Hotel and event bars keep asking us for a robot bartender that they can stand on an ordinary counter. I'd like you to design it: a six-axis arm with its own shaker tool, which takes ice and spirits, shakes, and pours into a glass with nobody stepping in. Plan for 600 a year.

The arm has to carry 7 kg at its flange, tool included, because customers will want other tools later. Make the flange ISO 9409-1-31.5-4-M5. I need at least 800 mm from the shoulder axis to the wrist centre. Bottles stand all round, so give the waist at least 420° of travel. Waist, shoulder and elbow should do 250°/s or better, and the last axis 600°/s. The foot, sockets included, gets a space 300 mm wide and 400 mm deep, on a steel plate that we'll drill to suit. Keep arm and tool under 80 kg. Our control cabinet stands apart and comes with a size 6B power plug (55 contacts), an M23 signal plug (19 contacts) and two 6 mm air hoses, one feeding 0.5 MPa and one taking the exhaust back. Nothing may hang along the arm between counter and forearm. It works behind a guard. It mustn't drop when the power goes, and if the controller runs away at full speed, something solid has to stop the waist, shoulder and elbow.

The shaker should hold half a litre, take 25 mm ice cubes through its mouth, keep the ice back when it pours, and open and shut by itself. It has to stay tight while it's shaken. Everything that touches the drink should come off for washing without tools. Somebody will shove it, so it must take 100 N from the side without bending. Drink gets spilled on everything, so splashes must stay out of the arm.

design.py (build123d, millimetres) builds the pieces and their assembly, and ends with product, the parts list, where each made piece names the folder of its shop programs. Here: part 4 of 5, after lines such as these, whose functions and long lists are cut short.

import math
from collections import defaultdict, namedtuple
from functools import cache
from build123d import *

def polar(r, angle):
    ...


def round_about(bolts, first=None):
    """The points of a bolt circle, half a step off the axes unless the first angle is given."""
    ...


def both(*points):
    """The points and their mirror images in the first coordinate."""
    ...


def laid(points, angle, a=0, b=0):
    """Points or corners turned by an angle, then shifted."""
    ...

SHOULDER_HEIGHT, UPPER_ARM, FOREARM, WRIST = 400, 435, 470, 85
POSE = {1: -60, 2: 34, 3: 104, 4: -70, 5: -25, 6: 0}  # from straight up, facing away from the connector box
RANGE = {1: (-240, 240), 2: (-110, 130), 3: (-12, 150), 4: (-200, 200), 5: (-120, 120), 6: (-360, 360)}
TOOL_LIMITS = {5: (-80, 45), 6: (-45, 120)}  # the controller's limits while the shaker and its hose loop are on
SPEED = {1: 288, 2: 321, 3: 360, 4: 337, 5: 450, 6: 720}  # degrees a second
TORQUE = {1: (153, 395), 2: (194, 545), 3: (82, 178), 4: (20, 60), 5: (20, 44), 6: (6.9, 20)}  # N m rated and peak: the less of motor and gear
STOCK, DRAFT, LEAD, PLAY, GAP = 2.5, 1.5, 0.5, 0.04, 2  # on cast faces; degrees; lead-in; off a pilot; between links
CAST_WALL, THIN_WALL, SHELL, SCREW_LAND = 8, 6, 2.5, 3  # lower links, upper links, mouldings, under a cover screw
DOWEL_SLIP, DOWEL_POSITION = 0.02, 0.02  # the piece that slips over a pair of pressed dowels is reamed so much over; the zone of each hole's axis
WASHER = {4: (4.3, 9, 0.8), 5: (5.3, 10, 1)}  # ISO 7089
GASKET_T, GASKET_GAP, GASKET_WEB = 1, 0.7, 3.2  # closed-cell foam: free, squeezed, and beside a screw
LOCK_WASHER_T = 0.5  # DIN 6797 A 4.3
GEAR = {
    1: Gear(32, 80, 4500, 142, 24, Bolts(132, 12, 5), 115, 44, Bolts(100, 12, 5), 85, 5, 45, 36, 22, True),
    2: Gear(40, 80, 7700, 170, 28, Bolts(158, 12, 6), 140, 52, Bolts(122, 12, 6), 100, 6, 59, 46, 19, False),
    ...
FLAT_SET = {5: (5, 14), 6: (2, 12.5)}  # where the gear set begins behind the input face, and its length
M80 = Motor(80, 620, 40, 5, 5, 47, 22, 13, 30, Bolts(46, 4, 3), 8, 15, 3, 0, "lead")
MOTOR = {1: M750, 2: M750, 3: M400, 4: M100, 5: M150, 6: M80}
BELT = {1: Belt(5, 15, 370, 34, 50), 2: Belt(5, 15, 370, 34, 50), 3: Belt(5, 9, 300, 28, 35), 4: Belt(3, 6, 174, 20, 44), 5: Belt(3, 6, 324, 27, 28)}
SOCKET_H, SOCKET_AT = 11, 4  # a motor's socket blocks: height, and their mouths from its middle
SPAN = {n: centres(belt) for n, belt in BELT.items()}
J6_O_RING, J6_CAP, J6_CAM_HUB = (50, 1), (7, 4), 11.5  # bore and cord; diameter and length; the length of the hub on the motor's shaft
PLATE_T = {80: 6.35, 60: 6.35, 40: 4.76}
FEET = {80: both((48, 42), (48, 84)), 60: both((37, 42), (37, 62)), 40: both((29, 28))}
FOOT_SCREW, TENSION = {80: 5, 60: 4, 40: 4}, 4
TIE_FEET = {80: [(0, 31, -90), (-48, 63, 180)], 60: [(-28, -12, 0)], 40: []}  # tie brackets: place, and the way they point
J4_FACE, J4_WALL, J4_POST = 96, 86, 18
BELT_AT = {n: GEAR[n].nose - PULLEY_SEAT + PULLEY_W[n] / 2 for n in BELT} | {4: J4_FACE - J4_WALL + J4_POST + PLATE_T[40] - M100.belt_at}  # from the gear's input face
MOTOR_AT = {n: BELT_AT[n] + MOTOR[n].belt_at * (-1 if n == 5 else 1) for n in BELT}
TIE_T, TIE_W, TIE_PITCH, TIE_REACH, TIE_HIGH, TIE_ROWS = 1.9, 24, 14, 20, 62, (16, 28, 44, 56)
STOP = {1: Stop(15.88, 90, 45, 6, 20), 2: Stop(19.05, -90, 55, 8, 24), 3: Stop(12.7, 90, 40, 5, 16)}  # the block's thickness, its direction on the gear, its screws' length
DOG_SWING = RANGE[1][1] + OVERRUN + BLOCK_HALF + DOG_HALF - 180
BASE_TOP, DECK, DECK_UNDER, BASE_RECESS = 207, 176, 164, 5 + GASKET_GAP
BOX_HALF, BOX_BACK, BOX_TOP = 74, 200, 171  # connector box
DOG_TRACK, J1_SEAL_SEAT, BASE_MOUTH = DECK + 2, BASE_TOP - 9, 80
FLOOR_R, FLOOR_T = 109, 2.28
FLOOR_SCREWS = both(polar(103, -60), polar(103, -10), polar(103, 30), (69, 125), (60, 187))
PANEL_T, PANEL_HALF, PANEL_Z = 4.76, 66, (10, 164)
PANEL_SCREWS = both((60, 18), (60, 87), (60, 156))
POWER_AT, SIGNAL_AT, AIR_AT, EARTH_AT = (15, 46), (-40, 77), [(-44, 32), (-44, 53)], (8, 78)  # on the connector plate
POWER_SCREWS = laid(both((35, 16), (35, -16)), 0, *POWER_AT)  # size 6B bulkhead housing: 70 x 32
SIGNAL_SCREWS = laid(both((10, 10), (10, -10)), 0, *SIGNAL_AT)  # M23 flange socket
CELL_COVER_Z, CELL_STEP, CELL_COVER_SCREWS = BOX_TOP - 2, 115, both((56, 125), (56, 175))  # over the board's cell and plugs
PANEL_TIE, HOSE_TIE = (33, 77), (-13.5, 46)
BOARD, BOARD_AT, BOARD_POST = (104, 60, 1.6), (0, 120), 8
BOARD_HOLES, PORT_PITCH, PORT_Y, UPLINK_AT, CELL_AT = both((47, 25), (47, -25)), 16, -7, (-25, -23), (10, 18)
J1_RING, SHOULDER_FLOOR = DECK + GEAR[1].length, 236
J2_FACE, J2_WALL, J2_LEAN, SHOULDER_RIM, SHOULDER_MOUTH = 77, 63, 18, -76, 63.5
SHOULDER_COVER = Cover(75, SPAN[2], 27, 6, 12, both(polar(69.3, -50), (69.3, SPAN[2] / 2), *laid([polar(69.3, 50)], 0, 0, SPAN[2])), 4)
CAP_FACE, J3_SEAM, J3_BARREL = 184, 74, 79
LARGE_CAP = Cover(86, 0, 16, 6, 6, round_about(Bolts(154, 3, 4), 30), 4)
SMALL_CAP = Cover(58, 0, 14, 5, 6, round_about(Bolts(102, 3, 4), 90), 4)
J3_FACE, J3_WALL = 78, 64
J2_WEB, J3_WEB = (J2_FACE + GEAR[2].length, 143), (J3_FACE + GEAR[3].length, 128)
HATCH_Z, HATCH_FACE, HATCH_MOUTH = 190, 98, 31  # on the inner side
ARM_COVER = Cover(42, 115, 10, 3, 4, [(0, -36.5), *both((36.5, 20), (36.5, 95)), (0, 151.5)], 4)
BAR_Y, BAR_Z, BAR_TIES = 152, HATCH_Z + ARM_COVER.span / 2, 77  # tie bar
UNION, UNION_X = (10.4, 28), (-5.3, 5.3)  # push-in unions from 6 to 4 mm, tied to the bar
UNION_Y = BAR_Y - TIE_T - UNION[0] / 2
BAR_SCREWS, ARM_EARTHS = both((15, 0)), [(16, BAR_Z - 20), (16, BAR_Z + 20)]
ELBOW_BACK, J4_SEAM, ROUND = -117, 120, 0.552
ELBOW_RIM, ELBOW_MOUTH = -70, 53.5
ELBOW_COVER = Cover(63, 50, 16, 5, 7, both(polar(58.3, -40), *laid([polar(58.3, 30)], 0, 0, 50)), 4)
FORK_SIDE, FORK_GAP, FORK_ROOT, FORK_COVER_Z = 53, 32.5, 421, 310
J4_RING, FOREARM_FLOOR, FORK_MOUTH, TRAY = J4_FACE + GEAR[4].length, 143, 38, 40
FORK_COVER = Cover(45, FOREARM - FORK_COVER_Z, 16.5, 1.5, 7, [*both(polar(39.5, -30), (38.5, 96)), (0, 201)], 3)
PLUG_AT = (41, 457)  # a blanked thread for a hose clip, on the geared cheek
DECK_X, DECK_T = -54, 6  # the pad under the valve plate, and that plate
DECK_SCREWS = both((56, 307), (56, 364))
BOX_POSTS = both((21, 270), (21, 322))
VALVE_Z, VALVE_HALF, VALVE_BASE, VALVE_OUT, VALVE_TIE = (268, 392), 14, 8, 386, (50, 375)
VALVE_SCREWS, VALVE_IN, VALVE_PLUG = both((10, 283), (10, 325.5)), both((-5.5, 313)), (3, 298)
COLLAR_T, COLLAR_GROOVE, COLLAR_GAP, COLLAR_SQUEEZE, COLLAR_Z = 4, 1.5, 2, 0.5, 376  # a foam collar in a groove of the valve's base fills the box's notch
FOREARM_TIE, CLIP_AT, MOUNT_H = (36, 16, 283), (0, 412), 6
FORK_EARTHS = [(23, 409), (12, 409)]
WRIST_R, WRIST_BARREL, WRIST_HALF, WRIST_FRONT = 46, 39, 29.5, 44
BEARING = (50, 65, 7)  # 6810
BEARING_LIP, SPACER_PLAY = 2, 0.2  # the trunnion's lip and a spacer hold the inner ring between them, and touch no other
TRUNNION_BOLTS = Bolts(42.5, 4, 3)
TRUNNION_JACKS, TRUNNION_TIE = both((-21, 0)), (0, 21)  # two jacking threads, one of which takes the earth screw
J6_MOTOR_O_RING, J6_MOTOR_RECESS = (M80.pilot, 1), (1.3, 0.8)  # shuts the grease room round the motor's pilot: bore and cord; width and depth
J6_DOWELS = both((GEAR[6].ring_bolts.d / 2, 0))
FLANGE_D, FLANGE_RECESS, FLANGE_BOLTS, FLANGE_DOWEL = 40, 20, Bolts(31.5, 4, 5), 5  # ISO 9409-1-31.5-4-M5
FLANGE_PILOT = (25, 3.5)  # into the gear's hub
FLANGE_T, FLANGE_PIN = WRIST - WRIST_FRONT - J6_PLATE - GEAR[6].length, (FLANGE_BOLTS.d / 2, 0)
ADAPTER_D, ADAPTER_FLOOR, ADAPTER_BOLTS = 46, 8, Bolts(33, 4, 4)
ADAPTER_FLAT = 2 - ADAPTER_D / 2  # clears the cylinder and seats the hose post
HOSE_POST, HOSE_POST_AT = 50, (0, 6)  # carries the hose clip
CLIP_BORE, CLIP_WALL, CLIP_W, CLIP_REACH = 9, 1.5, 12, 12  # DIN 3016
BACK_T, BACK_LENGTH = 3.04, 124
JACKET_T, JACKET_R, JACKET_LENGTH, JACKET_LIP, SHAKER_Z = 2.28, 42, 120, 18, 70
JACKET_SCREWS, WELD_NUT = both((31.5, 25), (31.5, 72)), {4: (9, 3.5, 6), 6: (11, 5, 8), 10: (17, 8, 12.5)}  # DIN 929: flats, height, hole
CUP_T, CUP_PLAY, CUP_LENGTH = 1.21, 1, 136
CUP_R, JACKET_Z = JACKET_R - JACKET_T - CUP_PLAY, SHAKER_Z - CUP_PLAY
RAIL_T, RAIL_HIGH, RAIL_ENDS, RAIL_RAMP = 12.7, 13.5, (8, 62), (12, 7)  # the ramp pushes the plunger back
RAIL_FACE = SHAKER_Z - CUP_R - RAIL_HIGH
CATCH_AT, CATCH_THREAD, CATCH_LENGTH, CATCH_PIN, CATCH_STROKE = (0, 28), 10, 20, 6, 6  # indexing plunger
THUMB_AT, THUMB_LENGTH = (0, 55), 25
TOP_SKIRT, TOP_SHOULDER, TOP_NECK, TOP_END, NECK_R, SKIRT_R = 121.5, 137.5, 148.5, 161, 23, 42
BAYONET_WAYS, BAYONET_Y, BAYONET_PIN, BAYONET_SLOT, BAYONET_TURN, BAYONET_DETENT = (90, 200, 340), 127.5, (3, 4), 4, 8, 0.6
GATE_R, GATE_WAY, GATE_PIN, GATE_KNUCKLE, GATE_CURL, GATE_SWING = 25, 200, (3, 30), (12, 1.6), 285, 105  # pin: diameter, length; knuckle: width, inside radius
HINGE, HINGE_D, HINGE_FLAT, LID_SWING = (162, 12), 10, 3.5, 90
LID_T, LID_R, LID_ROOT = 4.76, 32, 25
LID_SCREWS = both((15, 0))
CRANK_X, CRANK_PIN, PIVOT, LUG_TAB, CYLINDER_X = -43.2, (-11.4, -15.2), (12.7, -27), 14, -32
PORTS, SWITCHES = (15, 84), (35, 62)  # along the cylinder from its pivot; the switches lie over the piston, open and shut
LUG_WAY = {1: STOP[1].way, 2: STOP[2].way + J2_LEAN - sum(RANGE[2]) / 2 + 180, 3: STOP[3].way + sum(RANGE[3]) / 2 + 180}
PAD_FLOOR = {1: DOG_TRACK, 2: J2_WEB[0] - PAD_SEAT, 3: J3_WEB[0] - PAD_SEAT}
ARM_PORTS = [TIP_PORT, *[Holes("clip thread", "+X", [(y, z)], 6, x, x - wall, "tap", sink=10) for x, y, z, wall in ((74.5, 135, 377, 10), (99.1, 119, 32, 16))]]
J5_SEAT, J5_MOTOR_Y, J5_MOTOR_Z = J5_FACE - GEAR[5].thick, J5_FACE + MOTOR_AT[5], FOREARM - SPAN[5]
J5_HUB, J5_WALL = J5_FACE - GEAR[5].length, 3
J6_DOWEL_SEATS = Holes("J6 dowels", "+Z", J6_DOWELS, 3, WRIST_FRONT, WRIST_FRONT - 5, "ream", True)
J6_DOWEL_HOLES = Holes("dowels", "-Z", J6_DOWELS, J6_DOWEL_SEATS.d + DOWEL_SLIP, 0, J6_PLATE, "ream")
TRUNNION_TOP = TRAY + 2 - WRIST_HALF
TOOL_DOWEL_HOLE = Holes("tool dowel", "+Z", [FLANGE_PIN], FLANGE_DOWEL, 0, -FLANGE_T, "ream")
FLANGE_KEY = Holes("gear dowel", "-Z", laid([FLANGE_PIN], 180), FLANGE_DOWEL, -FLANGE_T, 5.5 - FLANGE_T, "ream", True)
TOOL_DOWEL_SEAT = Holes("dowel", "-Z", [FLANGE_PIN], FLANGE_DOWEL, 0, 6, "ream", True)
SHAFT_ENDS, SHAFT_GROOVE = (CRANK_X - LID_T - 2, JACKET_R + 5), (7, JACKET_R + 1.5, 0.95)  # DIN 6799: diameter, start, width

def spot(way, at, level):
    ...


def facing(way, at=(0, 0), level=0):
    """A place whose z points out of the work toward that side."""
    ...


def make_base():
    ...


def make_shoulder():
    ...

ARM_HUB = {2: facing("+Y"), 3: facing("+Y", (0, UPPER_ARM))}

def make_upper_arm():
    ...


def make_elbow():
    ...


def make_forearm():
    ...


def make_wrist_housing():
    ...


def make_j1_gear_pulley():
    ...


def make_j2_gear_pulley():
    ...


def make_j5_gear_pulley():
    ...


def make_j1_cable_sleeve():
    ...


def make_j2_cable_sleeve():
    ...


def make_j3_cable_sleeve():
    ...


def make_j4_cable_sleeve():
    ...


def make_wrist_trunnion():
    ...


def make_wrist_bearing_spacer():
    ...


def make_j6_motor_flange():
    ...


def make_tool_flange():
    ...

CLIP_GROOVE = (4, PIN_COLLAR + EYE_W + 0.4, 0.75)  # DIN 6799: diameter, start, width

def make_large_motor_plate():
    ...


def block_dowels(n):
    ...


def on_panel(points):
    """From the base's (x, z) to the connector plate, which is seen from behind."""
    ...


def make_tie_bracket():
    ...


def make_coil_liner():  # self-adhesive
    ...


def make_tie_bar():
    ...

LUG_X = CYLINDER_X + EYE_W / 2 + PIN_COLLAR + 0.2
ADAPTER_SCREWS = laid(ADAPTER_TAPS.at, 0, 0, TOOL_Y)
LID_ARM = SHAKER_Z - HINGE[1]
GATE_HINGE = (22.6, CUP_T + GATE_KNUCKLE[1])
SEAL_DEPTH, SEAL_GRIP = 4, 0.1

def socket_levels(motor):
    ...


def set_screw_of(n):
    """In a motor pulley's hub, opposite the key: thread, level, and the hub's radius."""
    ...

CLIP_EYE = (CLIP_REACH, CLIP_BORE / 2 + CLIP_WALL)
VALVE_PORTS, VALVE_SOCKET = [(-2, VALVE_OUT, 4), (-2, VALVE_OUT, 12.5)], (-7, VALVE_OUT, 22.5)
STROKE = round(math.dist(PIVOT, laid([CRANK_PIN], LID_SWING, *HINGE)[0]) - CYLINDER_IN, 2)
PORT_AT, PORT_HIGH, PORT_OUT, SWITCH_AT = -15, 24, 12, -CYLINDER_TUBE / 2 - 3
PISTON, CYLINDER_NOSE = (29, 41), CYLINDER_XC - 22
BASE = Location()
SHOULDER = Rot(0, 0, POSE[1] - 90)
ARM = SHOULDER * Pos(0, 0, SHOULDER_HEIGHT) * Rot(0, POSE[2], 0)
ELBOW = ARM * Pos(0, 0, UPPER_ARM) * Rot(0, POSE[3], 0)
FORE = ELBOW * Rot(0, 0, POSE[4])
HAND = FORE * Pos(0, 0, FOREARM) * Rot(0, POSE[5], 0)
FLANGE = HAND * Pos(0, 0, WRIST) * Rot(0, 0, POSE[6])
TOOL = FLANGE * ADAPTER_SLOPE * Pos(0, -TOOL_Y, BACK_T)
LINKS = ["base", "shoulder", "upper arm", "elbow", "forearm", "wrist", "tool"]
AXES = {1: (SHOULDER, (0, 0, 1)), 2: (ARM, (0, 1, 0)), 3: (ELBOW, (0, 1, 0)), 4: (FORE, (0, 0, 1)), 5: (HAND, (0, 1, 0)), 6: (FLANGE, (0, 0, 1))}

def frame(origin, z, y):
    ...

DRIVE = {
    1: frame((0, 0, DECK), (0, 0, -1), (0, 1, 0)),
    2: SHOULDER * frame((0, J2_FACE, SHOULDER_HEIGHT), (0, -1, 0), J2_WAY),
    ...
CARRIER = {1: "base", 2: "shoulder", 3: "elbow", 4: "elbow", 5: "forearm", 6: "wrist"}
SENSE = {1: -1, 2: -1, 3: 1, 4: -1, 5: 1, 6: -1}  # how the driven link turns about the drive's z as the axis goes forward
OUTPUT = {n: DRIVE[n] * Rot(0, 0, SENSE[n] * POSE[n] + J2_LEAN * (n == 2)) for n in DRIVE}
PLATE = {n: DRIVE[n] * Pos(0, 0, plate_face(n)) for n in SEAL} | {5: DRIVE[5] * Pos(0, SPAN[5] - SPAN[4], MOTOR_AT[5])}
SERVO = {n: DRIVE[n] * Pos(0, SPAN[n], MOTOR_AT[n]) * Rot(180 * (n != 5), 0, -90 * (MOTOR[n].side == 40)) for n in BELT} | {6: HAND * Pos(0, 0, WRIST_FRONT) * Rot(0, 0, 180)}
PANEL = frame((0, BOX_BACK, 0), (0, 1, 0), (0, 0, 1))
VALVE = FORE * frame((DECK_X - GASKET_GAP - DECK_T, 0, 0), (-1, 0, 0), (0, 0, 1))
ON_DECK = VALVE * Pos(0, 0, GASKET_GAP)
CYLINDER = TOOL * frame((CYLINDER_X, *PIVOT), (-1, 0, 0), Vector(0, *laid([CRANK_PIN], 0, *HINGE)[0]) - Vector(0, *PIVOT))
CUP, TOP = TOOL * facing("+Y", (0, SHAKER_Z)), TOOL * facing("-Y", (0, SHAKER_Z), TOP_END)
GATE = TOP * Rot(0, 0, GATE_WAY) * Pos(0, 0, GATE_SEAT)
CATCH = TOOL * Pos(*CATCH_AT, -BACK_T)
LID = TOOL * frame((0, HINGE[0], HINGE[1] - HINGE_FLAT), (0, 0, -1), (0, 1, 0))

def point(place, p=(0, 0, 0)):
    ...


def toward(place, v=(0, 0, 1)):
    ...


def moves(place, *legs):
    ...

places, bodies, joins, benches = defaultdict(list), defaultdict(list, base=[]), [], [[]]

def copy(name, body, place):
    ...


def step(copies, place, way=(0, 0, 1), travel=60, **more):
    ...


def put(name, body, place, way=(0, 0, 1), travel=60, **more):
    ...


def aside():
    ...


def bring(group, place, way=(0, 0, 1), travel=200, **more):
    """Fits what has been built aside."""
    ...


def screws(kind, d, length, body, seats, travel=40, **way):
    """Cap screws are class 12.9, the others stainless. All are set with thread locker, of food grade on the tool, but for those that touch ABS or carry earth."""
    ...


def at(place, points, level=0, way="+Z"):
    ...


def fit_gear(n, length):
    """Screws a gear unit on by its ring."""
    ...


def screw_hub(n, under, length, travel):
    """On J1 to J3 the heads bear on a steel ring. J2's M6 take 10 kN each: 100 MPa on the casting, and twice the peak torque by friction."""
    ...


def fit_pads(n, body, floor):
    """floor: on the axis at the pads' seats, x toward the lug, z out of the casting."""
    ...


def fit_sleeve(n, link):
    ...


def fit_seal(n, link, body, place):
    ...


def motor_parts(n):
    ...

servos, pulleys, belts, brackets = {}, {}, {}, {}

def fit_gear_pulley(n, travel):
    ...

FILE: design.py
def fit_bracket(key, body, place, travel, length=8, **way):
    brackets[key] = put("Tie bracket", body, place, travel=travel, **way), place
    screws("Button", 4, length, body, at(place, laid(both((TIE_PITCH / 2, 0)), 90), TIE_T), travel)


def fit_motor(n, length, travel, **way):
    """Builds a motor onto its plate and hangs the belt on its pulley. As the unit goes in, the belt slips over the gear's flangeless pulley; the slots tension it."""
    motor, body, t, d = MOTOR[n], CARRIER[n], PLATE_T[MOTOR[n].side], FOOT_SCREW[MOTOR[n].side]
    feet = [PLATE[n] * Pos(x, y, t) * Rot(0, 0, turn) for x, y, turn in TIE_FEET[motor.side]]
    aside()
    put({80: "Large", 60: "Middle", 40: "Small"}[motor.side] + " motor plate", body, PLATE[n])
    if feet:
        fit_bracket(n, body, feet[0], 70)
    aside()
    servos[n] = motor_parts(n)
    step(servos[n], SERVO[n])
    pulleys[n] = put(f"Motor pulley {BELT[n].small}T", f"J{n} motor", SERVO[n])
    size, z, _ = set_screw_of(n)
    screws("Set", size, 2 * size - 2, f"J{n} motor", at(SERVO[n], [(0, z)], -motor.shaft / 2 - 2 * size + 2.01, "-X"), 70)
    bring(f"J{n} motor with pulley", SERVO[n], (0, 0, -1), 100)
    screws("Cap", motor.bolts.screw, {80: 14, 60: 14, 40: 10}[motor.side], body, at(SERVO[n], round_about(motor.bolts), -motor.flange, "-Z"), 130)
    belts[n] = put(f"Belt {BELT[n].length}", body, DRIVE[n] * Pos(0, 0, BELT_AT[n]), in_place="wound")
    bring(f"J{n} motor unit", PLATE[n], travel=travel, **way)
    step([copy(f"Washer M{d}", body, seat) for seat in at(PLATE[n], FEET[motor.side], t)], PLATE[n], travel=travel)
    screws("Cap", d, length, body, at(PLATE[n], FEET[motor.side], t + WASHER[d][2]), travel)
    if n == 2:
        fit_bracket("shoulder", body, feet[1], travel, path=moves(PLATE[n], (0, 0, 12), (0, -63, 0), (10, 0, 0), (0, 0, travel)))


def fit_earth_screw(body, seat, length):
    """A screw of its own for an earth wire's ring, on bare metal."""
    washer = put("Earth lock washer", body, seat, travel=90)
    screws("Cap", 4, length, body, [seat * Pos(0, 0, LOCK_WASHER_T)], 90)
    return washer


def fit_tie_mount(body, seat):
    mount = put("Tie mount", body, seat)
    screws("Button", 3, 6, body, [seat * Pos(0, 0, 1.5)])
    return mount


def fit_cover(name, cover, body, place):
    put(name.removesuffix(" cover") + " gasket", body, place, travel=40)
    put(name, body, place * Pos(0, 0, GASKET_GAP), travel=40)
    screws("Button", cover.screw, 2 * cover.screw + 2, body, at(place, cover.screws, GASKET_GAP + SCREW_LAND))


# Waist
put("Base", "base", BASE)
fit_pads(1, "base", Pos(0, 0, PAD_FLOOR[1]) * Rot(0, 0, LUG_WAY[1]))
put("J1 stop dog", "stop dog", Pos(0, 0, DOG_TRACK) * Rot(0, 0, STOP[1].way + 180))
fit_seal(1, "Base-1", "base", facing("-Z", level=BASE_TOP - 1))
aside()
put("Shoulder", "shoulder", SHOULDER)
fit_sleeve(1, "Shoulder-1")
fit_gear(1, 35)
joins.append([put("Coil liner", "shoulder", SHOULDER * Pos(0, 0, SHOULDER_FLOOR), in_place="opened"), "Shoulder-1", "glue"])  # goes in rolled up
bring("shoulder unit", BASE, travel=100)
screw_hub(1, DECK - DECK_UNDER, 20, 200)
fit_gear_pulley(1, 180)
fit_motor(1, 16, 180)

# Shoulder
fit_gear(2, 40)
fit_gear_pulley(2, 190)
fit_motor(2, 16, 190)
aside()
put("Upper arm", "upper arm", ARM)
for n in (2, 3):
    fit_pads(n, "upper arm", ARM * ARM_HUB[n] * Pos(0, 0, PAD_FLOOR[n]) * Rot(0, 0, LUG_WAY[n]) * Rot(180, 0, 0))
    fit_sleeve(n, "Upper arm-1")
    fit_seal(n, "Upper arm-1", "upper arm", OUTPUT[n] * facing("-Z", level=-2))
put("Tie bar", "upper arm", ARM * facing("-Y", (0, BAR_Z), BAR_Y), travel=90)
screws("Button", 4, 8, "upper arm", at(ARM, laid(BAR_SCREWS, 0, 0, BAR_Z), BAR_Y - TIE_T, "-Y"), 90)
joins += [[put("Hose union", "upper arm", ARM * Pos(x, UNION_Y, BAR_Z), (0, -1, 0), 90), "Tie bar-1", "tie"] for x in UNION_X]  # by a cable tie that isn't drawn
arm_earths = [fit_earth_screw("upper arm", seat, 8) for seat in at(ARM, ARM_EARTHS, BAR_Y, "-Y")]
for port in ARM_PORTS:
    screws("Set", port.d, 6, "upper arm", at(ARM, port.at, port.top - (port.sink - port.d) / 2, port.way))
bring("upper arm unit", ARM, (0, 1, 0), 120)
screw_hub(2, J2_WEB[1] - J2_WEB[0], 25, 80)

# Elbow and forearm, built on the bench
aside()
put("Elbow", "elbow", ELBOW)
fit_seal(4, "Elbow-1", "elbow", ELBOW * facing("-Z", level=J4_SEAM - 0.5))
aside()
put("Forearm", "forearm", FORE)
fit_sleeve(4, "Forearm-1")
fit_gear(4, 25)
fit_bracket("forearm", "forearm", FORE * frame(FOREARM_TIE, (-1, 0, 0), (0, 0, 1)), 110)
aside()
put("Wrist housing", "wrist", HAND)
dowels = [copy("Dowel 3x10", "wrist", seat) for seat in at(HAND, J6_DOWELS, WRIST_FRONT - 5)]
step(dowels, HAND)
joins += [[dowel, "Wrist housing-1", "press"] for dowel in dowels]  # all dowels are m6 in H7, a transition fit, and are trapped
bring("wrist body", FORE, travel=120)
fit_gear(5, 20)
screw_hub(5, J5_WALL, 10, 110)
aside()
TRUNNION = HAND * facing("-Y", level=-WRIST_HALF)
put("Wrist trunnion", "wrist", TRUNNION)
RACE = TRUNNION * Pos(0, 0, TRAY - WRIST_HALF - BEARING[2])
step([copy("Wrist bearing inner ring", "wrist", RACE), copy("Wrist bearing outer ring", "forearm", RACE)], RACE, (0, 0, -1), 30)
joins.append(["Wrist bearing inner ring-1", "Wrist trunnion-1", "press"])  # k5; the outer ring slides into its seat
put("Wrist bearing spacer", "wrist", TRUNNION * Pos(0, 0, SPACER_PLAY), (0, 0, -1), 30)
bring("trunnion", TRUNNION, travel=60)
screws("Cap", 3, 18, "wrist", at(TRUNNION, round_about(TRUNNION_BOLTS), TRUNNION_TOP))
aside()
put("J6 motor flange", "wrist", HAND * Pos(0, 0, WRIST_FRONT))
put("J6 motor O-ring", "wrist", HAND * Pos(0, 0, WRIST_FRONT + J6_MOTOR_RECESS[1] / 2), (0, 0, -1))
servos[6] = motor_parts(6)
step(servos[6], HAND, (0, 0, -1))
screws("Cap", 3, 10, "wrist", at(SERVO[6], round_about(M80.bolts), -M80.flange, "-Z"), 90)
bring("J6 motor unit", HAND, travel=110)  # its leads go first, down their groove and out through the trunnion
put("J6 O-ring", "wrist", DRIVE[6] * Pos(0, 0, -0.4 * J6_O_RING[1]), (0, 0, -1))
fit_gear(6, 35)
screws("Cap", 3, 6, "J6 input", at(DRIVE[6], [(0, 0)], -J6_CAM_HUB, "-Z"))
joins.append([put("J6 sealing cap", "tool", FLANGE * Pos(0, 0, -FLANGE_T - FLANGE_PILOT[1])), "J6 flexspline-1", "press"])  # shuts the grease room; the flange traps it
aside()  # the dowel is pressed with the flange's tool face on an anvil, so that no force goes through the gear
put("Tool flange", "tool", FLANGE)
joins.append([put("Dowel 5x10", "tool", FLANGE * Pos(*FLANGE_KEY.at[0], -FLANGE_T - 5), (0, 0, -1)), "Tool flange-1", "press"])  # takes the peak torque at 65 MPa
bring("flange", FLANGE, travel=30)
screw_hub(6, 0, 10, 40)
wrist_earth = fit_earth_screw("wrist", TRUNNION * Pos(*TRUNNION_JACKS[0], TRUNNION_TOP), 6)
fork_earths = [fit_earth_screw("forearm", seat, 6) for seat in at(FORE, FORK_EARTHS, -TRAY, "-Y")]
WRIST_MOUNT, TRAY_MOUNT = TRUNNION * Pos(*TRUNNION_TIE, TRUNNION_TOP) * Rot(0, 0, 90), FORE * facing("-Y", CLIP_AT, -TRAY)
wrist_mount, tray_mount = fit_tie_mount("wrist", WRIST_MOUNT), fit_tie_mount("forearm", TRAY_MOUNT)
fit_gear_pulley(5, 40)
fit_motor(5, 12, 40, path=moves(FORE, (0, 1, 0), (0, 0, -14), (0, 130, 0)))
screws("Button", 4, 6, "forearm", at(FORE, [PLUG_AT], -45.5, "-X"))
bring("forearm unit", ELBOW, travel=80)
screw_hub(4, J4_FACE - J4_WALL, 16, 230)
step([copy("Motor post", "elbow", seat) for seat in at(PLATE[4], FEET[40], -J4_POST)], PLATE[4], travel=230)
fit_gear_pulley(4, 220)
fit_gear(3, 30)
fit_gear_pulley(3, 160)
fit_motor(4, 12, 220, path=moves(ELBOW, (0, 0, -52), (38, 0, 0), (0, -130, 0)))
fit_motor(3, 16, 160, path=moves(ELBOW, (0, 0, 5.5), (0, -160, 0)))
bring("elbow unit", ELBOW, (0, -1, 0), 100)
screw_hub(3, J3_WEB[1] - J3_WEB[0], 20, 90)

# Connector plate with the encoder board
put("Connector gasket", "base", PANEL * Pos(0, 0, -GASKET_GAP))
aside()
put("Connector plate", "base", PANEL)
for name, where, holes, d, length in (("Power socket", POWER_AT, POWER_SCREWS, 4, 8), ("Signal socket", SIGNAL_AT, SIGNAL_SCREWS, 3, 6)):
    put(name, "base", at(PANEL, on_panel([where]), PANEL_T)[0])
    screws("Cap", d, length, "base", at(PANEL, on_panel(holes), PANEL_T + (4 if d == 4 else 2.5)))
for where in AIR_AT:
    put("Air inlet", "base", at(PANEL, on_panel([where]), PANEL_T)[0])
    put("Air inlet nut", "base", facing("-Y", where, BOX_BACK))
fit_bracket("panel", "base", facing("-Y", PANEL_TIE, BOX_BACK), 70, 6)
fit_bracket("hoses", "base", facing("-Y", HOSE_TIE, BOX_BACK) * Rot(0, 0, 180), 70, 6)
earth_point = fit_earth_screw("base", facing("-Y", EARTH_AT, BOX_BACK), 6)
step([copy("Board post", "base", seat) for seat in at(BASE, laid(BOARD_HOLES, 0, *BOARD_AT), BOX_BACK, "-Y")], BASE, (0, -1, 0))
put("Encoder board", "base", facing("-Y", BOARD_AT, BOX_BACK - BOARD_POST))
screws("Button", 3, 6, "base", at(BASE, laid(BOARD_HOLES, 0, *BOARD_AT), BOX_BACK - BOARD_POST - BOARD[2], "-Y"))
bring("connector panel", PANEL, travel=60)
screws("Button", 4, 12, "base", at(PANEL, PANEL_SCREWS, PANEL_T))

# Valve box. The harness goes in next, then the covers close
put("Valve gasket", "forearm", VALVE * Pos(0, 0, -DECK_T - GASKET_GAP))
aside()
put("Valve plate", "forearm", VALVE * Pos(0, 0, -DECK_T))
put("Deck gasket", "forearm", VALVE)
put("Valve set", "forearm", ON_DECK)
screws("Button", 3, 12, "forearm", at(VALVE, VALVE_SCREWS, -DECK_T, "-Z"))
put("Outlet gasket", "forearm", ON_DECK * facing("-Y", level=COLLAR_Z), (0, 1, 0))
put("Valve box", "forearm", ON_DECK)
step([copy("Tapping screw", "forearm", seat) for seat in at(VALVE, BOX_POSTS, -DECK_T, "-Z")], VALVE, (0, 0, -1))
DECK_MOUNT = VALVE * Pos(*VALVE_TIE) * Rot(0, 0, -90)
deck_mount = fit_tie_mount("forearm", DECK_MOUNT)
bring("valve unit", VALVE, travel=60)
last_before_harness = screws("Button", 4, 10, "forearm", at(VALVE, DECK_SCREWS, SCREW_LAND - DECK_T))
put("Bottom gasket", "base", Pos(0, 0, BASE_RECESS - GASKET_T), (0, 0, -1))
put("Bottom cover", "base", Pos(0, 0, BASE_RECESS - GASKET_GAP - FLOOR_T), (0, 0, -1))
screws("Button", 4, 10, "base", at(BASE, FLOOR_SCREWS, BASE_RECESS - GASKET_GAP - FLOOR_T, "-Z"))
put("Cell gasket", "base", Pos(0, 0, CELL_COVER_Z), travel=30)
put("Cell cover", "base", Pos(0, 0, CELL_COVER_Z + GASKET_GAP), travel=30)
screws("Button", 4, 10, "base", at(BASE, CELL_COVER_SCREWS, CELL_COVER_Z + GASKET_GAP + FLOOR_T))
fit_cover("Shoulder cover", SHOULDER_COVER, "shoulder", DRIVE[2] * Pos(0, 0, J2_FACE - SHOULDER_RIM))
fit_cover("Large cap", LARGE_CAP, "upper arm", ARM * frame((0, CAP_FACE, 0), (0, 1, 0), (0, 0, 1)))
fit_cover("Small cap", SMALL_CAP, "upper arm", ARM * frame((0, CAP_FACE, UPPER_ARM), (0, 1, 0), (0, 0, 1)))
fit_cover("Arm cover", ARM_COVER, "upper arm", ARM * facing("-Y", (0, HATCH_Z), HATCH_FACE))
fit_cover("Elbow cover", ELBOW_COVER, "elbow", DRIVE[3] * Pos(0, 0, J3_FACE - ELBOW_RIM))
fit_cover("Small cap", SMALL_CAP, "elbow", ELBOW * frame((0, 0, ELBOW_BACK), (0, 0, -1), (0, 1, 0)))

for side in (1, -1):
    fit_cover("Fork cover", FORK_COVER, "forearm", FORE * frame((0, side * FORK_SIDE, FORK_COVER_Z), (0, side, 0), (0, 0, 1)))

# Shaker tool; its stainless pieces are TIG welded
aside()
put("Tool adapter", "tool", FLANGE)
joins.append([put("Dowel 5x12", "tool", FLANGE * Pos(*FLANGE_PIN, -6), (0, 0, -1)), "Tool adapter-1", "press"])
bring("adapter", FLANGE, travel=30)
screws("Stainless", 5, 16, "tool", at(FLANGE, round_about(FLANGE_BOLTS), ADAPTER_FLOOR), 70)
aside()
put("Back plate", "tool", TOOL * Pos(0, 0, -BACK_T))
put("Cylinder lug", "tool", TOOL * facing("+X", level=LUG_X), (0, -1, 0))
put("Pivot pin", "tool", TOOL * facing("-X", PIVOT, LUG_X))
put("Weld nut M6", "tool", TOOL * Pos(*THUMB_AT))
put("Weld nut M10", "tool", TOOL * Pos(*CATCH_AT))
put("Thumb screw", "tool", TOOL * Pos(*THUMB_AT, RAIL_FACE), (0, 0, -1))
step([copy("Plunger body", "tool", CATCH), copy("Plunger pin", "catch", CATCH)], CATCH, (0, 0, -1))
bring("back plate", TOOL, travel=40)
screws("Button", 4, 10, "tool", at(TOOL, ADAPTER_SCREWS))
aside()
put("Shaker jacket", "tool", TOOL)
nuts = [copy("Weld nut", "tool", seat) for seat in at(TOOL, JACKET_SCREWS, JACKET_T)]
step(nuts, TOOL, path=moves(TOOL, (0, 0, 5), (0, -120, 0)))
for way, x in (("+X", JACKET_R), ("-X", -JACKET_R)):  # the crank and the shaft's clip trap the bushes
    joins.append([put("Lid bush", "tool", TOOL * facing(way, HINGE, x)), "Shaker jacket-1", "press"])
bring("jacket", TOOL, travel=60)
screws("Button", 4, 10, "tool", at(TOOL, JACKET_SCREWS, -BACK_T, "-Z"), path=moves(TOOL, (0, 0, -42), (0, -130, 0)))
aside()
step([copy("Cylinder barrel", "cylinder", CYLINDER), copy("Cylinder rod", "piston", CYLINDER)], CYLINDER)
joins += [[put("Lid switch", "cylinder", CYLINDER * Pos(0, y, 0), in_place="opened"), "Cylinder barrel-1", "clamp"] for y in SWITCHES]
bring("cylinder", CYLINDER, turn={"at": point(CYLINDER), "axis": toward(CYLINDER), "angle": 4}, path=moves(CYLINDER, (0, 0, 60)))
put("E-clip 4", "tool", TOOL * facing("-X", PIVOT, LUG_X - CLIP_GROOVE[1] - 0.025), (-1, 0, 0), 30)
aside()
put("Lid shaft", "lid", TOOL * frame((0, *HINGE), (1, 0, 0), (0, 1, 0)))
put("Lid crank", "lid", TOOL * facing("+X", HINGE, CRANK_X - LID_T), (0, 0, -1))
CRANK_AT = laid([CRANK_PIN], 0, *HINGE)[0]
put("Pivot pin", "lid", TOOL * facing("+X", CRANK_AT, CRANK_X))
bring("crank", TOOL, (-1, 0, 0), 110)
put("E-clip 7", "lid", TOOL * facing("+X", HINGE, SHAFT_GROOVE[1] + 0.025) * Rot(0, 0, 180), (-1, 0, 0), 30)
put("E-clip 4", "lid", TOOL * facing("+X", CRANK_AT, CRANK_X + CLIP_GROOVE[1] + 0.025) * Rot(0, 0, 90), (-1, 0, 0), 20)
aside()
put("Lid lever", "lid", LID)
put("Lid stopper", "lid", LID * facing("-Z", (0, LID_ARM)))
put("Stopper stud", "lid", LID * facing("-Z", (0, LID_ARM)))
put("Stopper screw", "lid", LID * Pos(0, LID_ARM, LID_T), travel=40)  # undone by hand for washing
bring("lid", LID, travel=50)
screws("Button", 3, 12, "lid", at(LID, LID_SCREWS, LID_T))
CLIP = FLANGE * facing("-X", HOSE_POST_AT, ADAPTER_FLAT - HOSE_POST) * Rot(0, 0, 180)
put("Hose post", "tool", CLIP * Pos(0, 0, -HOSE_POST))
put("Hose clip", "tool", CLIP)
screws("Stainless", 5, 8, "tool", [CLIP * Pos(0, 0, CLIP_WALL - 0.2)])
aside()
put("Shaker cup", "tool", CUP)
on_cup = [put("Cup rail", "tool", TOOL * facing("+X", level=-RAIL_T / 2), (0, -1, 0), 20),
          *[put("Bayonet pin", "tool", TOP * Rot(0, 0, way) * facing("+X", (0, TOP_END - BAYONET_Y), CUP_R), travel=20) for way in BAYONET_WAYS]]
joins.append([put("Shaker seal", "tool", CUP * Pos(0, 0, CUP_LENGTH - SEAL_DEPTH), travel=20), "Shaker cup-1", "press"])
aside()
put("Shaker top", "tool", TOP)
aside()
put("Ice gate", "gate", GATE)
put("Gate pin", "tool", GATE * facing("+Y", GATE_HINGE, -GATE_PIN[1] / 2), travel=30)
bring("gate", TOP, travel=40)
BAYONET_LEAD = -round(BAYONET_DETENT * math.pi * (2 * SKIRT_R - CUP_T) / BAYONET_TURN, 1)
bring("top", TOP, lead=BAYONET_LEAD, at=point(TOP), path=moves(TOP, (0, 0, BAYONET_DETENT), (0, 0, -40)))
bring("shaker", TOOL, aside={"Plunger pin-1": moves(TOOL, (0, 0, -CATCH_STROKE))[0]}, path=moves(TOOL, (0, BACK_LENGTH + 1, 0), (0, 0, 100)))
joins += [[a, b, "weld"] for a, b in (("Cylinder lug-1", "Back plate-1"), ("Pivot pin-1", "Cylinder lug-1"), ("Lid crank-1", "Lid shaft-1"), ("Pivot pin-2", "Lid crank-1"),
                                      ("Weld nut M6-1", "Back plate-1"), ("Weld nut M10-1", "Back plate-1"), *[(nut, "Shaker jacket-1") for nut in nuts],
                                      *[(piece, "Shaker cup-1") for piece in on_cup], ("Gate pin-1", "Shaker top-1"))]

# ---------------------------------------------------------------- wiring inside
# The controller stands in a cabinet of its own (200 to 230 V, 2 kVA); its two cables end at the connector plate.
# Motors: one 200 V servo amplifier each, by the power socket: J1, J2 4.2 A (13 A peak), J3 2.6 A (8), J5 1.3 A (4), J4 and J6 0.9 A (3).
# Earth: the socket's leading earth contact feeds a splice. From there a core runs to each motor's frame, a wire to the connector plate, and a 1.5 mm2 bond
# by the upper arm and the forearm to the wrist: 0.04 ohm in all. Shoulder and elbow take earth from their motors. The cabinet fuses all rails.
# Brakes: 24 V, up to 0.4 A each, one output each of the cabinet's safety board, by the power socket; they hold without current.
# Encoders: 5 V, 80 mA each, and a screened RS-485 pair each, by the signal socket and the encoder board, whose 3.6 V cell keeps the turn counts.
# Lid valve: 24 V, 20 mA, from a hand output, by the power socket; air at 0.5 MPa from the union beside it, and its exhaust back there. Its spring shuts the lid.
# Lid switches: two reed switches on the cylinder, 24 V, to two hand inputs, through the valve's base and the power socket.
# Stop: the pendant's button and the guard's switches, in two channels, take the torque off all amplifiers and the 24 V off the brakes.

PHASE = {750: ("AWG18", 4.2), 400: ("AWG20", 2.6), 150: ("AWG24", 1.3), 100: ("AWG24", 0.9), 80: ("AWG24", 0.9)}
BOND = "1.5 mm2 PTFE flex green-yellow"
MOTOR_CORES = [("U", "red"), ("V", "white"), ("W", "black"), ("PE", "green-yellow"), ("BRAKE+", "yellow"), ("BRAKE-", "blue")]
HAND_CORES = [("LID+", "brown"), ("LID-", "grey"), ("+24V", "red"), ("OPEN", "white"), ("SHUT", "pink")]
HOSE_D, THIN_HOSE_D, PAIR_D, SLEEVED = 6, 4, 1.8, 12  # from the upper arm on, thin hoses leave the bundle room to turn in J4's sleeve
# The belts of J1 to J4 run round the harness. It parts under the arm cover, at plugs small enough to be drawn through the sleeves when a belt is changed.
LOWER_AXES, UPPER_AXES, BAR_BUNDLE = (1, 2), (3, 4, 5, 6), BAR_Y - TIE_T - 7
HATCH_PLUGS = {  # no housing fits another's mate
    "motor3": ("Mini-Fit 2x3", -23, 133), "motor4": ("Micro-Fit 2x3", -8, 133), "motor5": ("Micro-Fit 2x4", 6, 133), "motor6": ("Micro-Fit 2x5", 23, 133),
    "encoder3": ("DF11 6", -29, 121), "encoder4": ("DF11 8", -17, 121), "encoder5": ("DF11 10", -4, 121), "encoder6": ("DF11 12", 11, 121), "hand": ("JST PA 5", 27, 121)}


def plug(on, by, place, where, out, row=(0, 0, 1), **more):
    return {"on": on, "by": by, "at": point(place, where), "out": toward(place, out), "row": toward(place, row), **more}


def motor_plug(n, k):
    """The power and brake plug of a motor (0), or its encoder's (1)."""
    motor = MOTOR[n]
    return plug(servos[n][2 * k], "JST PHD 6" if k else motor.plug, SERVO[n], (-SOCKET_AT, (motor.side + SOCKET_H) / 2, socket_levels(motor)[k]), (-1, 0, 0),
                fitted_in_place=True, keyed=f"label J{n}")


def inline(by, body, place, where, side, mate, row, **more):
    """A half of a plug pair that lies along a link."""
    return {"by": by, "at": point(place, where), "out": toward(place, (0, 0, side)), "row": toward(place, row), "mates": mate, "body": body, **more}


def wrist_plug(k, side, mate):
    return inline("JST SM 6" if k else "Micro-Fit 2x4", "forearm", FORE, (-32, -18 - 20 * k, J5_MOTOR_Z), side, mate, (0, 1, 0), fitted_in_place=True)


def earth_ring(washer, place, where, level, out):
    return plug(washer, "ring M4", place, spot("-Y", where, level - LOCK_WASHER_T), out, (0, -1, 0))


def hatch_plugs(side, other):
    plugs = {f"{name} link": inline(housing, "upper arm", ARM, (x, y, BAR_Z), side, f"{other}.{name} link", (1, 0, 0)) for name, (housing, x, y) in HATCH_PLUGS.items()}
    k = side > 0
    plugs["arm earth"] = earth_ring(arm_earths[k], ARM, ARM_EARTHS[k], BAR_Y, (0, 0, side))
    return plugs | {f"air{k} link": plug(f"Hose union-{k + 1}", "fitting", ARM, (x, UNION_Y, BAR_Z + side * UNION[1] / 2), (0, 0, side), (1, 0, 0)) for k, x in enumerate(UNION_X)}


def hatch_runs(hold):
    """From a tie of the bar to each plug, in an easy S."""
    lanes = [(name, x, y, {"Mini": 11, "Micro": 8}.get(housing.split("-")[0], 4)) for name, (housing, x, y) in HATCH_PLUGS.items()]
    lanes += [(f"air{k}", x, UNION_Y, UNION[1] / 2) for k, x in enumerate(UNION_X)]
    return [[hold, round(math.hypot(BAR_TIES - back, 1.15 * x, 1.3 * (y - BAR_BUNDLE)) + 0.5, 1), f"{name} link"] for name, x, y, back in lanes]


def tie(on, place, where, along):
    return {"tie": on, "at": point(place, where), "along": toward(place, along)}


def bracket_tie(key, bundle, row, along, aside=0):
    """A tie on the outer face of a bracket's leg; on its inner face if the bundle's diameter is given as negative."""
    return tie(*brackets[key], (TIE_REACH + bundle / 2 - TIE_T * (bundle < 0), aside, row), along)


def sleeve_end(key, where, along):
    return {"at": point(brackets[key][1], where), "along": toward(brackets[key][1], along)}


def via(place, *points):
    return [point(place, p) for p in points]


def motor_wires(n, start, first, end, earth=None):
    size, amps = PHASE[MOTOR[n].watts]
    return [[core if core == "PE" else f"{core}{n}", earth if earth and core == "PE" else f"{start}.{first + k}", f"{end}.{k + 1}",
             f"{size if k < 4 else 'AWG24'} PTFE flex {colour}", (amps, amps, amps, 0, 0.4, 0.4)[k]] for k, (core, colour) in enumerate(MOTOR_CORES)]


def encoder_wires(start, end, skip=0):
    return [[net, f"{start}.{pin}", f"{end}.{pin + skip}", f"AWG28 PTFE flex {colour}", 0.08] for net, pin, colour in (("+5V", 1, "red"), ("GND", 2, "black"), ("VBAT", 5, "orange"))]


def hand_wires(start, first, end):
    return [[net, f"{start}.{first + k}", f"{end}.{k + 1}", f"AWG26 PTFE flex {colour}", 0.02] for k, (net, colour) in enumerate(HAND_CORES)]


def data_pair(n, start, end, skip=0):
    return {"kind": "2x0.08 screened twisted pair robot cable", "d": PAIR_D, "from": start, "to": end,
            "cores": [[net, str(pin), str(pin + skip), colour, 0.02] for net, pin, colour in ((f"SD{n}P", 3, "blue"), (f"SD{n}N", 4, "violet"), ("FG", 6, "screen"))]}


INSIDE_PANEL = BOX_BACK + PANEL_T - 8
# J1, J2 and J3 each turn a greased coil in braid, which winds and unwinds as a clock spring does. Were all the travel twist, it would stay under 180 degrees a metre.
WAIST_ASIDE = 9  # the hoses pass beside the ties
J1_COIL = [(-8, 14, 252), (*polar(30, 165), 270), (*polar(46, 215), 268), *[(*polar(52, 270 + 60 * k), 260 - k) for k in range(18)], (-5, -38, 250), (22, -15, 270)]
J2_COIL = [spot("+Y", polar(38, 250 - 60 * k), 178 - 2.5 * k) for k in range(8)]
J3_COIL = [spot("+Y", polar(44 - 0.5 * k * k, -20 + 55 * k), 143 + 7 * k) for k in range(6)]
LOWER_END = {n: f"{n}" if n in LOWER_AXES else f"{n} link" for n in MOTOR}
lower_harness = {
    "name": "Lower", "after": last_before_harness,
    "ends": {
        "power": plug("Connector plate-1", "heavy-duty 55", BASE, spot("+Y", POWER_AT, INSIDE_PANEL), (0, -1, 0), (1, 0, 0), drawn="Power socket-1", amps=10),
        "earth": earth_ring(earth_point, BASE, EARTH_AT, BOX_BACK, (-1, 0, 0)),
        "earths": {"by": "splice", "at": [8, 160, 62], "along": [1, 0, 0]},
        **{f"port{n}": {"board": "Encoder board-1", "ref": f"J{n}", "keyed": "marked with the axis, and cut to length"} for n in MOTOR},
        **{f"motor{n}": motor_plug(n, 0) for n in LOWER_AXES}, **{f"encoder{n}": motor_plug(n, 1) for n in LOWER_AXES}, **hatch_plugs(-1, "Upper"),
        **{f"union{k}": plug(f"Air inlet-{k + 1}", "fitting", BASE, spot("+Y", p, INSIDE_PANEL - 10), (0, -1, 0)) for k, p in enumerate(AIR_AT)}},
    "holds": {
        "ports": {"at": [24, 160, 92], "along": [0.6, 0, -1]},
        "panel": bracket_tie("panel", -12.5, 56, (0, 0, 1)),
        "foot": {"at": [50, 48, 30], "along": [0.3, 1, 0]},
        # On each side of J1 the bundle lies in a rubber sleeve under two ties. The sleeve runs on toward the coil, so that the twist doesn't end at an edge.
        **{name: bracket_tie(1, SLEEVED, row, (0, 0, 1), WAIST_ASIDE) for name, row in (("under waist", 56), ("waist", 44))},
        **{name: bracket_tie("shoulder", -SLEEVED, 22, (0, 1, 0), aside) for name, aside in (("under shoulder", -6), ("shoulder", 6))},
        "waist sleeve": sleeve_end(1, (TIE_REACH + SLEEVED / 2, WAIST_ASIDE, 24), (0, 0, 1)),
        "shoulder sleeve": sleeve_end("shoulder", (TIE_REACH - TIE_T - SLEEVED / 2, -18, 22), (0, 1, 0)),
        "hub": bracket_tie(2, 9, 28, (0, 0, 1)),
        "hoses": bracket_tie("hoses", 12.5, 56, (0, 0, 1)),
        "hose tie": bracket_tie("shoulder", -12.5, 50, (0, 1, 0), -6),
        "low": tie("Tie bar-1", ARM, (0, BAR_BUNDLE, BAR_Z - BAR_TIES), (0, 0, 1))},
    "runs": [
        ["power", 80, "panel"], ["earth", 75, [-22, 180, 70], "earths"], ["earths", 52, "panel"],
        *[[f"port{n}", length, "ports"] for n, length in zip(MOTOR, (82, 67, 53, 42, 36, 48))], ["ports", 48, "panel"],
        ["panel", 115, [52, 105, 55], "foot"], ["foot", 55, "motor1"], ["foot", 50, "encoder1"], ["foot", 122, [24, 12, 24], [-4, 6, 42], "under waist"],
        {"via": ["under waist", 12, "waist", 20, "waist sleeve"], "cover": "sleeve"},
        {"via": ["waist sleeve", 1340, [-6, -2, 145], [4, -7, 228], *via(SHOULDER, *J1_COIL), "shoulder sleeve"], "cover": "braid"},
        {"via": ["shoulder sleeve", 12, "under shoulder", 12, "shoulder"], "cover": "sleeve"},
        ["shoulder", 90, *via(PLATE[2], (-48, 32, 60)), "motor2"], ["shoulder", 140, *via(PLATE[2], (-50, 30, 65), (-38, 32, 108)), "encoder2"],
        {"via": ["shoulder", 124, *via(PLATE[2], (-54, 22, 42), (-34, 4, 56), (-8, 5, 52)), "hub"], "cover": "tape"},
        {"via": ["hub", 670, *via(ARM, (0, 50, 0), (2, 138, -4), (14, 168, -16), *J2_COIL, (-30, 156, 30), (-10, 155, 100)), "low"], "cover": "braid"},
        ["low", 52, "arm earth"], *hatch_runs("low"),
        # The hoses bear more twist than the wires, so they pass J1 and J2 on their own, with a loop in the base.
        ["union0", 49.5, "hoses"], ["union1", 44, "hoses"],
        ["hoses", 730, [-52, 70, 30], [-68, 0, 22], [-35, -68, 22], [35, -62, 30], [30, -22, 48], [-22, -30, 66], [-8, -28, 105], [5, -3, 140], [-7, 0, 235],
         *via(SHOULDER, (18, -14, 278)), "hose tie"],
        ["hose tie", 461, *via(PLATE[2], (-58, 12, 62), (-32, -16, 62), (-6, -10, 30)), *via(ARM, (5, 60, 0), (5, 132, -5), (8, 168, 30), (8, 158, 100)), "low"]],
    "wires": [
        *[wire for n, end in LOWER_END.items() for wire in motor_wires(n, "power", 6 * n - 5, f"motor{end}", "earths.1") + encoder_wires(f"port{n}", f"encoder{end}")],
        *hand_wires("power", 37, "hand link"), *[["PE", "earths.1", end, BOND] for end in ("power.PE", "earth.1", "arm earth.1")]],
    "cables": [*[data_pair(n, f"port{n}", f"encoder{end}") for n, end in LOWER_END.items()],
               *[{"kind": "PU hose", "d": HOSE_D, "from": f"union{k}", "to": f"air{k} link"} for k in (0, 1)]]}

upper_harness = {
    "name": "Upper", "after": last_before_harness,
    "ends": {
        **hatch_plugs(1, "Lower"), **{f"motor{n}": motor_plug(n, 0) for n in UPPER_AXES[:-1]}, **{f"encoder{n}": motor_plug(n, 1) for n in UPPER_AXES[:-1]},
        "motor6": wrist_plug(0, -1, "Wrist.power"), "encoder6": wrist_plug(1, -1, "Wrist.data"),
        "fork earth": earth_ring(fork_earths[0], FORE, FORK_EARTHS[0], -TRAY, (0, 0, -1)),
        "hand": plug("Valve set-1", "JST PH 5", ON_DECK, (*VALVE_PLUG, -7), (0, 0, -1), (1, 0, 0)),
        **{f"valve{k}": plug("Valve set-1", "fitting", ON_DECK, (*p, -10), (0, 0, -1), (1, 0, 0)) for k, p in enumerate(VALVE_IN)}},
    "holds": {
        "high": tie("Tie bar-1", ARM, (0, BAR_BUNDLE, BAR_Z + BAR_TIES), (0, 0, 1)),
        "elbow": bracket_tie(3, 12, 22, (0, -1, 1)),
        "forearm": bracket_tie("forearm", -11, 22, (0, 1, 0), -6)},
    "runs": [
        *hatch_runs("high"), ["high", 52, "arm earth"],
        {"via": ["high", 500, *via(ARM * Pos(0, 0, UPPER_ARM), (14, 142, -62), *J3_COIL, (4, 168, -8), (0, 125, 0), (0, 48, 0)), "elbow"], "cover": "braid"},
        ["elbow", 75, *via(ELBOW, (-4, -10, 32)), "motor4"], ["elbow", 130, *via(ELBOW, (-2, -12, 34), (-2, -36, 12), (-12, -30, -16)), "encoder4"],
        ["elbow", 145, *via(ELBOW, (8, -14, 38), (34, -22, 20), (40, -20, -22)), "motor3"], ["elbow", 150, *via(ELBOW, (8, -18, 36), (30, -42, 16), (34, -60, -22)), "encoder3"],
        {"via": ["elbow", 580, *via(ELBOW, (0, 0, 64), (0, 0, 145)), *via(FORE, *[(*polar(37, 90 * k - 90), 170 + 12 * k) for k in range(7)]), "forearm"],
         "cover": "braid"},  # a greased coil round J4's axis
        ["forearm", 145, *via(FORE, (27, -32, 330), (27, -34, 375)), "fork earth"],
        ["forearm", 90, "valve0"], ["forearm", 92, "valve1"],
        ["forearm", 70, "motor5"], ["forearm", 100, "encoder5"], ["forearm", 95, "motor6"], ["forearm", 105, "encoder6"], ["forearm", 85, *via(FORE, (-18, 2, 304)), "hand"]],
    "wires": [*[wire for n in UPPER_AXES for wire in motor_wires(n, f"motor{n} link", 1, f"motor{n}") + encoder_wires(f"encoder{n} link", f"encoder{n}")],
              *hand_wires("hand link", 1, "hand"), ["PE", "arm earth.1", "fork earth.1", BOND]],
    "cables": [*[data_pair(n, f"encoder{n} link", f"encoder{n}") for n in UPPER_AXES], *[{"kind": "PU hose", "d": THIN_HOSE_D, "from": f"air{k} link", "to": f"valve{k}"} for k in (0, 1)]]}

# The J6 leads are tied to the trunnion, and cross J5 in a spiral of a turn and a half under the fork cover.
WRIST_SPIRAL = [(15, -51, 18), (22, -53, -3), (3, -56, -23), (-22, -58, -10), (-20, -60, 18), (8, -61, 26), (27, -61, 0), (18, -57, -28)]
wrist_harness = {
    "name": "Wrist", "after": tray_mount,
    "ends": {"power": wrist_plug(0, 1, "Upper.motor6"), "data": wrist_plug(1, 1, "Upper.encoder6"),
             "motor": plug(servos[6][0], "lead", HAND, (0, -M80.side / 2, 6), (0, -1, 0), (1, 0, 0), pitch=1.1),
             "fork earth": earth_ring(fork_earths[1], FORE, FORK_EARTHS[1], -TRAY, (0, 0, -1)),
             "wrist earth": earth_ring(wrist_earth, HAND, TRUNNION_JACKS[0], -WRIST_HALF - TRUNNION_TOP, (1, 0, 0.4))},
    "holds": {"tray": tie(tray_mount, TRAY_MOUNT, (0, 0, MOUNT_H + 2.6), (0, 1, 0)), "trunnion": tie(wrist_mount, WRIST_MOUNT, (0, 0, MOUNT_H + 2.6), (0, 1, 0))},
    "runs": [["motor", 65, *via(HAND, (-2, -42, 0), (-12, -52, 10)), "trunnion"], ["wrist earth", 27, *via(HAND, (-10, -48, 16)), "trunnion"],
             {"via": ["trunnion", 255, *via(FORE * Pos(0, 0, FOREARM), *WRIST_SPIRAL), "tray"], "cover": "braid"},
             ["tray", 75, *via(FORE, (-15, -46, 396)), "power"], ["tray", 65, *via(FORE, (-15, -48, 396)), "data"], ["tray", 42, *via(FORE, (5, -46, 388)), "fork earth"]],
    "wires": [*motor_wires(6, "power", 1, "motor"), *encoder_wires("data", "motor", 6), ["PE", "fork earth.1", "wrist earth.1", BOND]],
    "cables": [data_pair(6, "data", "motor", 6)]}

UPLINK = [("VIN", "red"), ("VIN", "red"), ("GND", "black"), ("GND", "black"),
          *[(f"SD{n}{pole}", colour) for n in MOTOR for pole, colour in (("P", "blue"), ("N", "violet"))], ("BATSENSE", "orange"), ("FG", "green")]
signal_harness = {
    "name": "Signal", "after": "Encoder board-1",
    "ends": {"socket": plug("Connector plate-1", "M23 19", BASE, spot("+Y", SIGNAL_AT, INSIDE_PANEL), (0, -1, 0), (1, 0, 0), drawn="Signal socket-1"),
             "board": {"board": "Encoder board-1", "ref": "J7"}},
    "runs": [{"via": ["socket", 55, "board"], "cover": "twisted"}],
    "wires": [[net, f"socket.{pin}", f"board.{pin}", f"AWG26 PTFE flex {colour}", 0.25 if pin < 5 else 0.02] for pin, (net, colour) in enumerate(UPLINK, 1)]}

# The loop is held on the valve plate and on the tool. It follows the wrist within TOOL_LIMITS, and is unplugged with the tool.
# Its M8 plug is pinned to IEC 60947-5-2: +24 V on 1, with both brown cores in one 0.34 mm2 crimp, the signals on 2 and 4; 3 is for 0 V and stays empty.
TOOL_LOOP = [(-50, -99, 419), (-55, -94, 469), (-80, -93, 512), (-115, -81, 500), (-130, -59, 485), (-135, -28, 479)]
tool_harness = {
    "name": "Tool",
    "ends": {**{f"valve{k}": plug("Valve set-1", "fitting", ON_DECK, port, (1, 0, 0)) for k, port in enumerate(VALVE_PORTS)},
             "inputs": plug("Valve set-1", "M8 4", ON_DECK, VALVE_SOCKET, (1, 0, 0), (0, 1, 0)),  # IP67, moulded onto both switches' leads
             **{f"cylinder{k}": plug("Cylinder barrel-1", "fitting", CYLINDER, (PORT_AT, y, PORT_OUT), (0, 0, 1), (1, 0, 0)) for k, y in enumerate(PORTS)},
             **{f"switch{k}": plug(f"Lid switch-{k + 1}", "lead", CYLINDER, (SWITCH_AT, y, 3), (0, 0, 1), (0, 1, 0), pitch=1.1) for k, y in enumerate(SWITCHES)}},
    "holds": {"corner": tie(deck_mount, DECK_MOUNT, (0, 0, MOUNT_H + 4.5), (0.25, 1, 0)),
              "wrap": {"at": point(FORE, (-50, -99, 394)), "along": toward(FORE, (0.45, 0.2, 1))},
              "clip": {"by": "Hose clip-1", "at": point(CLIP, spot("+Y", CLIP_EYE, 0)), "along": toward(CLIP, (0, 1, 0))}},
    "runs": [["valve0", 54.5, "corner"], ["valve1", 54, "corner"], ["inputs", 35, "corner"], {"via": ["corner", 61, "wrap"], "cover": "tape"},
             {"via": ["wrap", 286, *via(FORE, *TOOL_LOOP), "clip"], "cover": "spiral"},
             ["clip", 96, "cylinder0"], ["clip", 60, "cylinder1"], ["clip", 72, "switch0"], ["clip", 58, "switch1"]],
    "cables": [*[{"kind": "PU hose blue", "d": THIN_HOSE_D, "from": f"valve{k}", "to": f"cylinder{k}"} for k in (0, 1)],
               *[{"kind": "2x0.14 robot cable", "d": 2.6, "from": "inputs", "to": f"switch{k}",
                  "cores": [["+24V", "1", "1", "brown", 0.01], [net, str(2 * k + 2), "2", "blue", 0.01]]} for k, net in enumerate(("OPEN", "SHUT"))]]}
harnesses = [lower_harness, upper_harness, wrist_harness, signal_harness, tool_harness]



def hinge(name, on, moves, place, axis=(0, 0, 1), **more):
    return {"name": name, "type": "hinge", "on": on, "moves": moves, "at": point(place), "axis": toward(place, axis), **more}


joints, couples, drives = [], [], []
for n, gear in GEAR.items():
    joints.append(hinge(f"J{n}", LINKS[n - 1], LINKS[n], *AXES[n], range=[end - POSE[n] for end in RANGE[n]]))
    joints.append(hinge(f"J{n} input", CARRIER[n], f"J{n} input", DRIVE[n]))
    ratio, output = (-gear.ratio, "flexspline") if gear.hub_first or n in FLAT_SET else (gear.ratio + 1, "circular spline")
    couples.append({"follows": f"J{n} input", "drive": f"J{n}", "ratio": SENSE[n] * ratio, "between": [f"J{n} wave generator-1", f"J{n} {output}-1"], "unit": True})
    if n in BELT:
        joints.append(hinge(f"J{n} motor", CARRIER[n], f"J{n} motor", DRIVE[n] * Pos(0, SPAN[n], MOTOR_AT[n])))
        couples.append({"follows": f"J{n} motor", "drive": f"J{n} input", "between": [pulleys[n], f"J{n} gear pulley-1"], "belt": belts[n]})
    drives.append({"joint": f"J{n}", "by": [servos[n][0], servos[n][-1]], "rated": TORQUE[n][0], "peak": TORQUE[n][1], "speed": SPEED[n], "brake": True})
    if n in TOOL_LIMITS:  # the joint's range is the bare arm's
        drives[-1]["limits_with_tool"] = [end - POSE[n] for end in TOOL_LIMITS[n]]
joints += [hinge("stop dog", "base", "stop dog", Pos(0, 0, DOG_TRACK), range=[-DOG_SWING, DOG_SWING]),
           hinge("lid", "tool", "lid", TOOL * facing("+X", HINGE), range=[0, LID_SWING]),
           hinge("cylinder", "tool", "cylinder", CYLINDER, range=[-1, 4]),
           hinge("gate", "tool", "gate", GATE * facing("+Y", GATE_HINGE), range=[0, GATE_SWING], holds_by="load"),
           {"name": "catch", "type": "slide", "on": "tool", "moves": "catch", "at": point(CATCH), "axis": toward(CATCH, (0, 0, -1)), "range": [0, CATCH_STROKE],
            "holds_by": ["Plunger body-1", "Plunger pin-1"]},
           {"name": "piston", "type": "slide", "on": "cylinder", "moves": "piston", "at": point(CYLINDER, (0, CYLINDER_NOSE, 0)), "axis": toward(CYLINDER, (0, 1, 0)), "range": [0, STROKE]}]
drives.append({"joint": "piston", "by": ["Cylinder barrel-1", "Cylinder rod-1"], "rated": 86, "peak": 100, "speed": 200, "brake": False})  # pull and push at 0.5 MPa


def move(seconds, angles, shut, gate=0):
    return {"move": {**{f"J{n}": angle - POSE[n] for n, angle in enumerate(angles, 1)}, "piston": STROKE * shut, "gate": gate}, "seconds": seconds}


OVER_GLASS, SHAKE = (-52, 8, 110, 0, -48, 90), [(-16, -3, 99, 12, -38, 54), (-28, 6, 109, -8, -28, 112)]
show = [
    move(0.4, (-60, 32, 103, -78, -27, -22), False),  # tips the last drops out
    move(0.8, OVER_GLASS, False, 90),  # rights the shaker, and the ice gate falls open
    move(1.0, (12, 1, 67, 0, 2, 90), False, 90),  # brings it under a bottle
    move(0.4, (12, 3, 61, 0, 6, 90), False, 90),  # and pushes the dispenser up
    move(0.7, SHAKE[1], True, 90),  # shuts the lid
    *[move(0.3, end, True, gate) for end, gate in zip(SHAKE * 2, (55, 90) * 2)],
    move(0.7, OVER_GLASS, False, 90),
    move(1.1, POSE.values(), False)]  # pours


def dowel_positions(holes, pilot=None):
    """Dowel holes are reamed in one set-up, square to the face on which the piece seats; a single one is set from the pilot."""
    features = [{"at": point(Location(), spot(holes.way, p, (holes.top + holes.floor) / 2)), "size": "H7", "position": DOWEL_POSITION} for p in holes.at]
    if pilot:
        features.append({"at": point(Location(), pilot), "position": DOWEL_POSITION})
    return {"general": "ISO 2768-mK", "features": features}

TOLERANCES = {"Wrist housing": dowel_positions(J6_DOWEL_SEATS), "J6 motor flange": dowel_positions(J6_DOWEL_HOLES),
              "Tool flange": dowel_positions(TOOL_DOWEL_HOLE, (FLANGE_RECESS / 2, 0, -FLANGE_T / 2)),
              "Tool adapter": dowel_positions(TOOL_DOWEL_SEAT, ((FLANGE_RECESS - PLAY) / 2, 0, -2)),
              **{f"J{n} stop block": dowel_positions(block_dowels(n)) for n in STOP}}


def placed(name, piece):
    return [place * piece for place in places[name]]


if __name__ == "__main__":
    assembly = Compound(children=[
        *placed("Base", make_base()),  # Base
        *placed("Shoulder", make_shoulder()),  # Shoulder
        *placed("J1 cable sleeve", make_j1_cable_sleeve()),  # J1 cable sleeve
        *placed("J1 gear pulley", make_j1_gear_pulley()),  # J1 gear pulley
        *placed("Large motor plate", make_large_motor_plate()),  # Large motor plate
        *placed("Tie bracket", make_tie_bracket()),  # Tie bracket
        *placed("J2 gear pulley", make_j2_gear_pulley()),  # J2 gear pulley
        *placed("Upper arm", make_upper_arm()),  # Upper arm
        *placed("J2 cable sleeve", make_j2_cable_sleeve()),  # J2 cable sleeve
        *placed("J3 cable sleeve", make_j3_cable_sleeve()),  # J3 cable sleeve
        *placed("Tie bar", make_tie_bar()),  # Tie bar
        *placed("Coil liner", make_coil_liner()),  # Coil liner
        *placed("Elbow", make_elbow()),  # Elbow
        *placed("Forearm", make_forearm()),  # Forearm
        *placed("J4 cable sleeve", make_j4_cable_sleeve()),  # J4 cable sleeve
        *placed("Wrist housing", make_wrist_housing()),  # Wrist housing
        *placed("Wrist trunnion", make_wrist_trunnion()),  # Wrist trunnion
        *placed("Wrist bearing spacer", make_wrist_bearing_spacer()),  # Wrist bearing spacer
        *placed("J6 motor flange", make_j6_motor_flange()),  # J6 motor flange
        *placed("Tool flange", make_tool_flange()),  # Tool flange
        *placed("J5 gear pulley", make_j5_gear_pulley()),  # J5 gear pulley
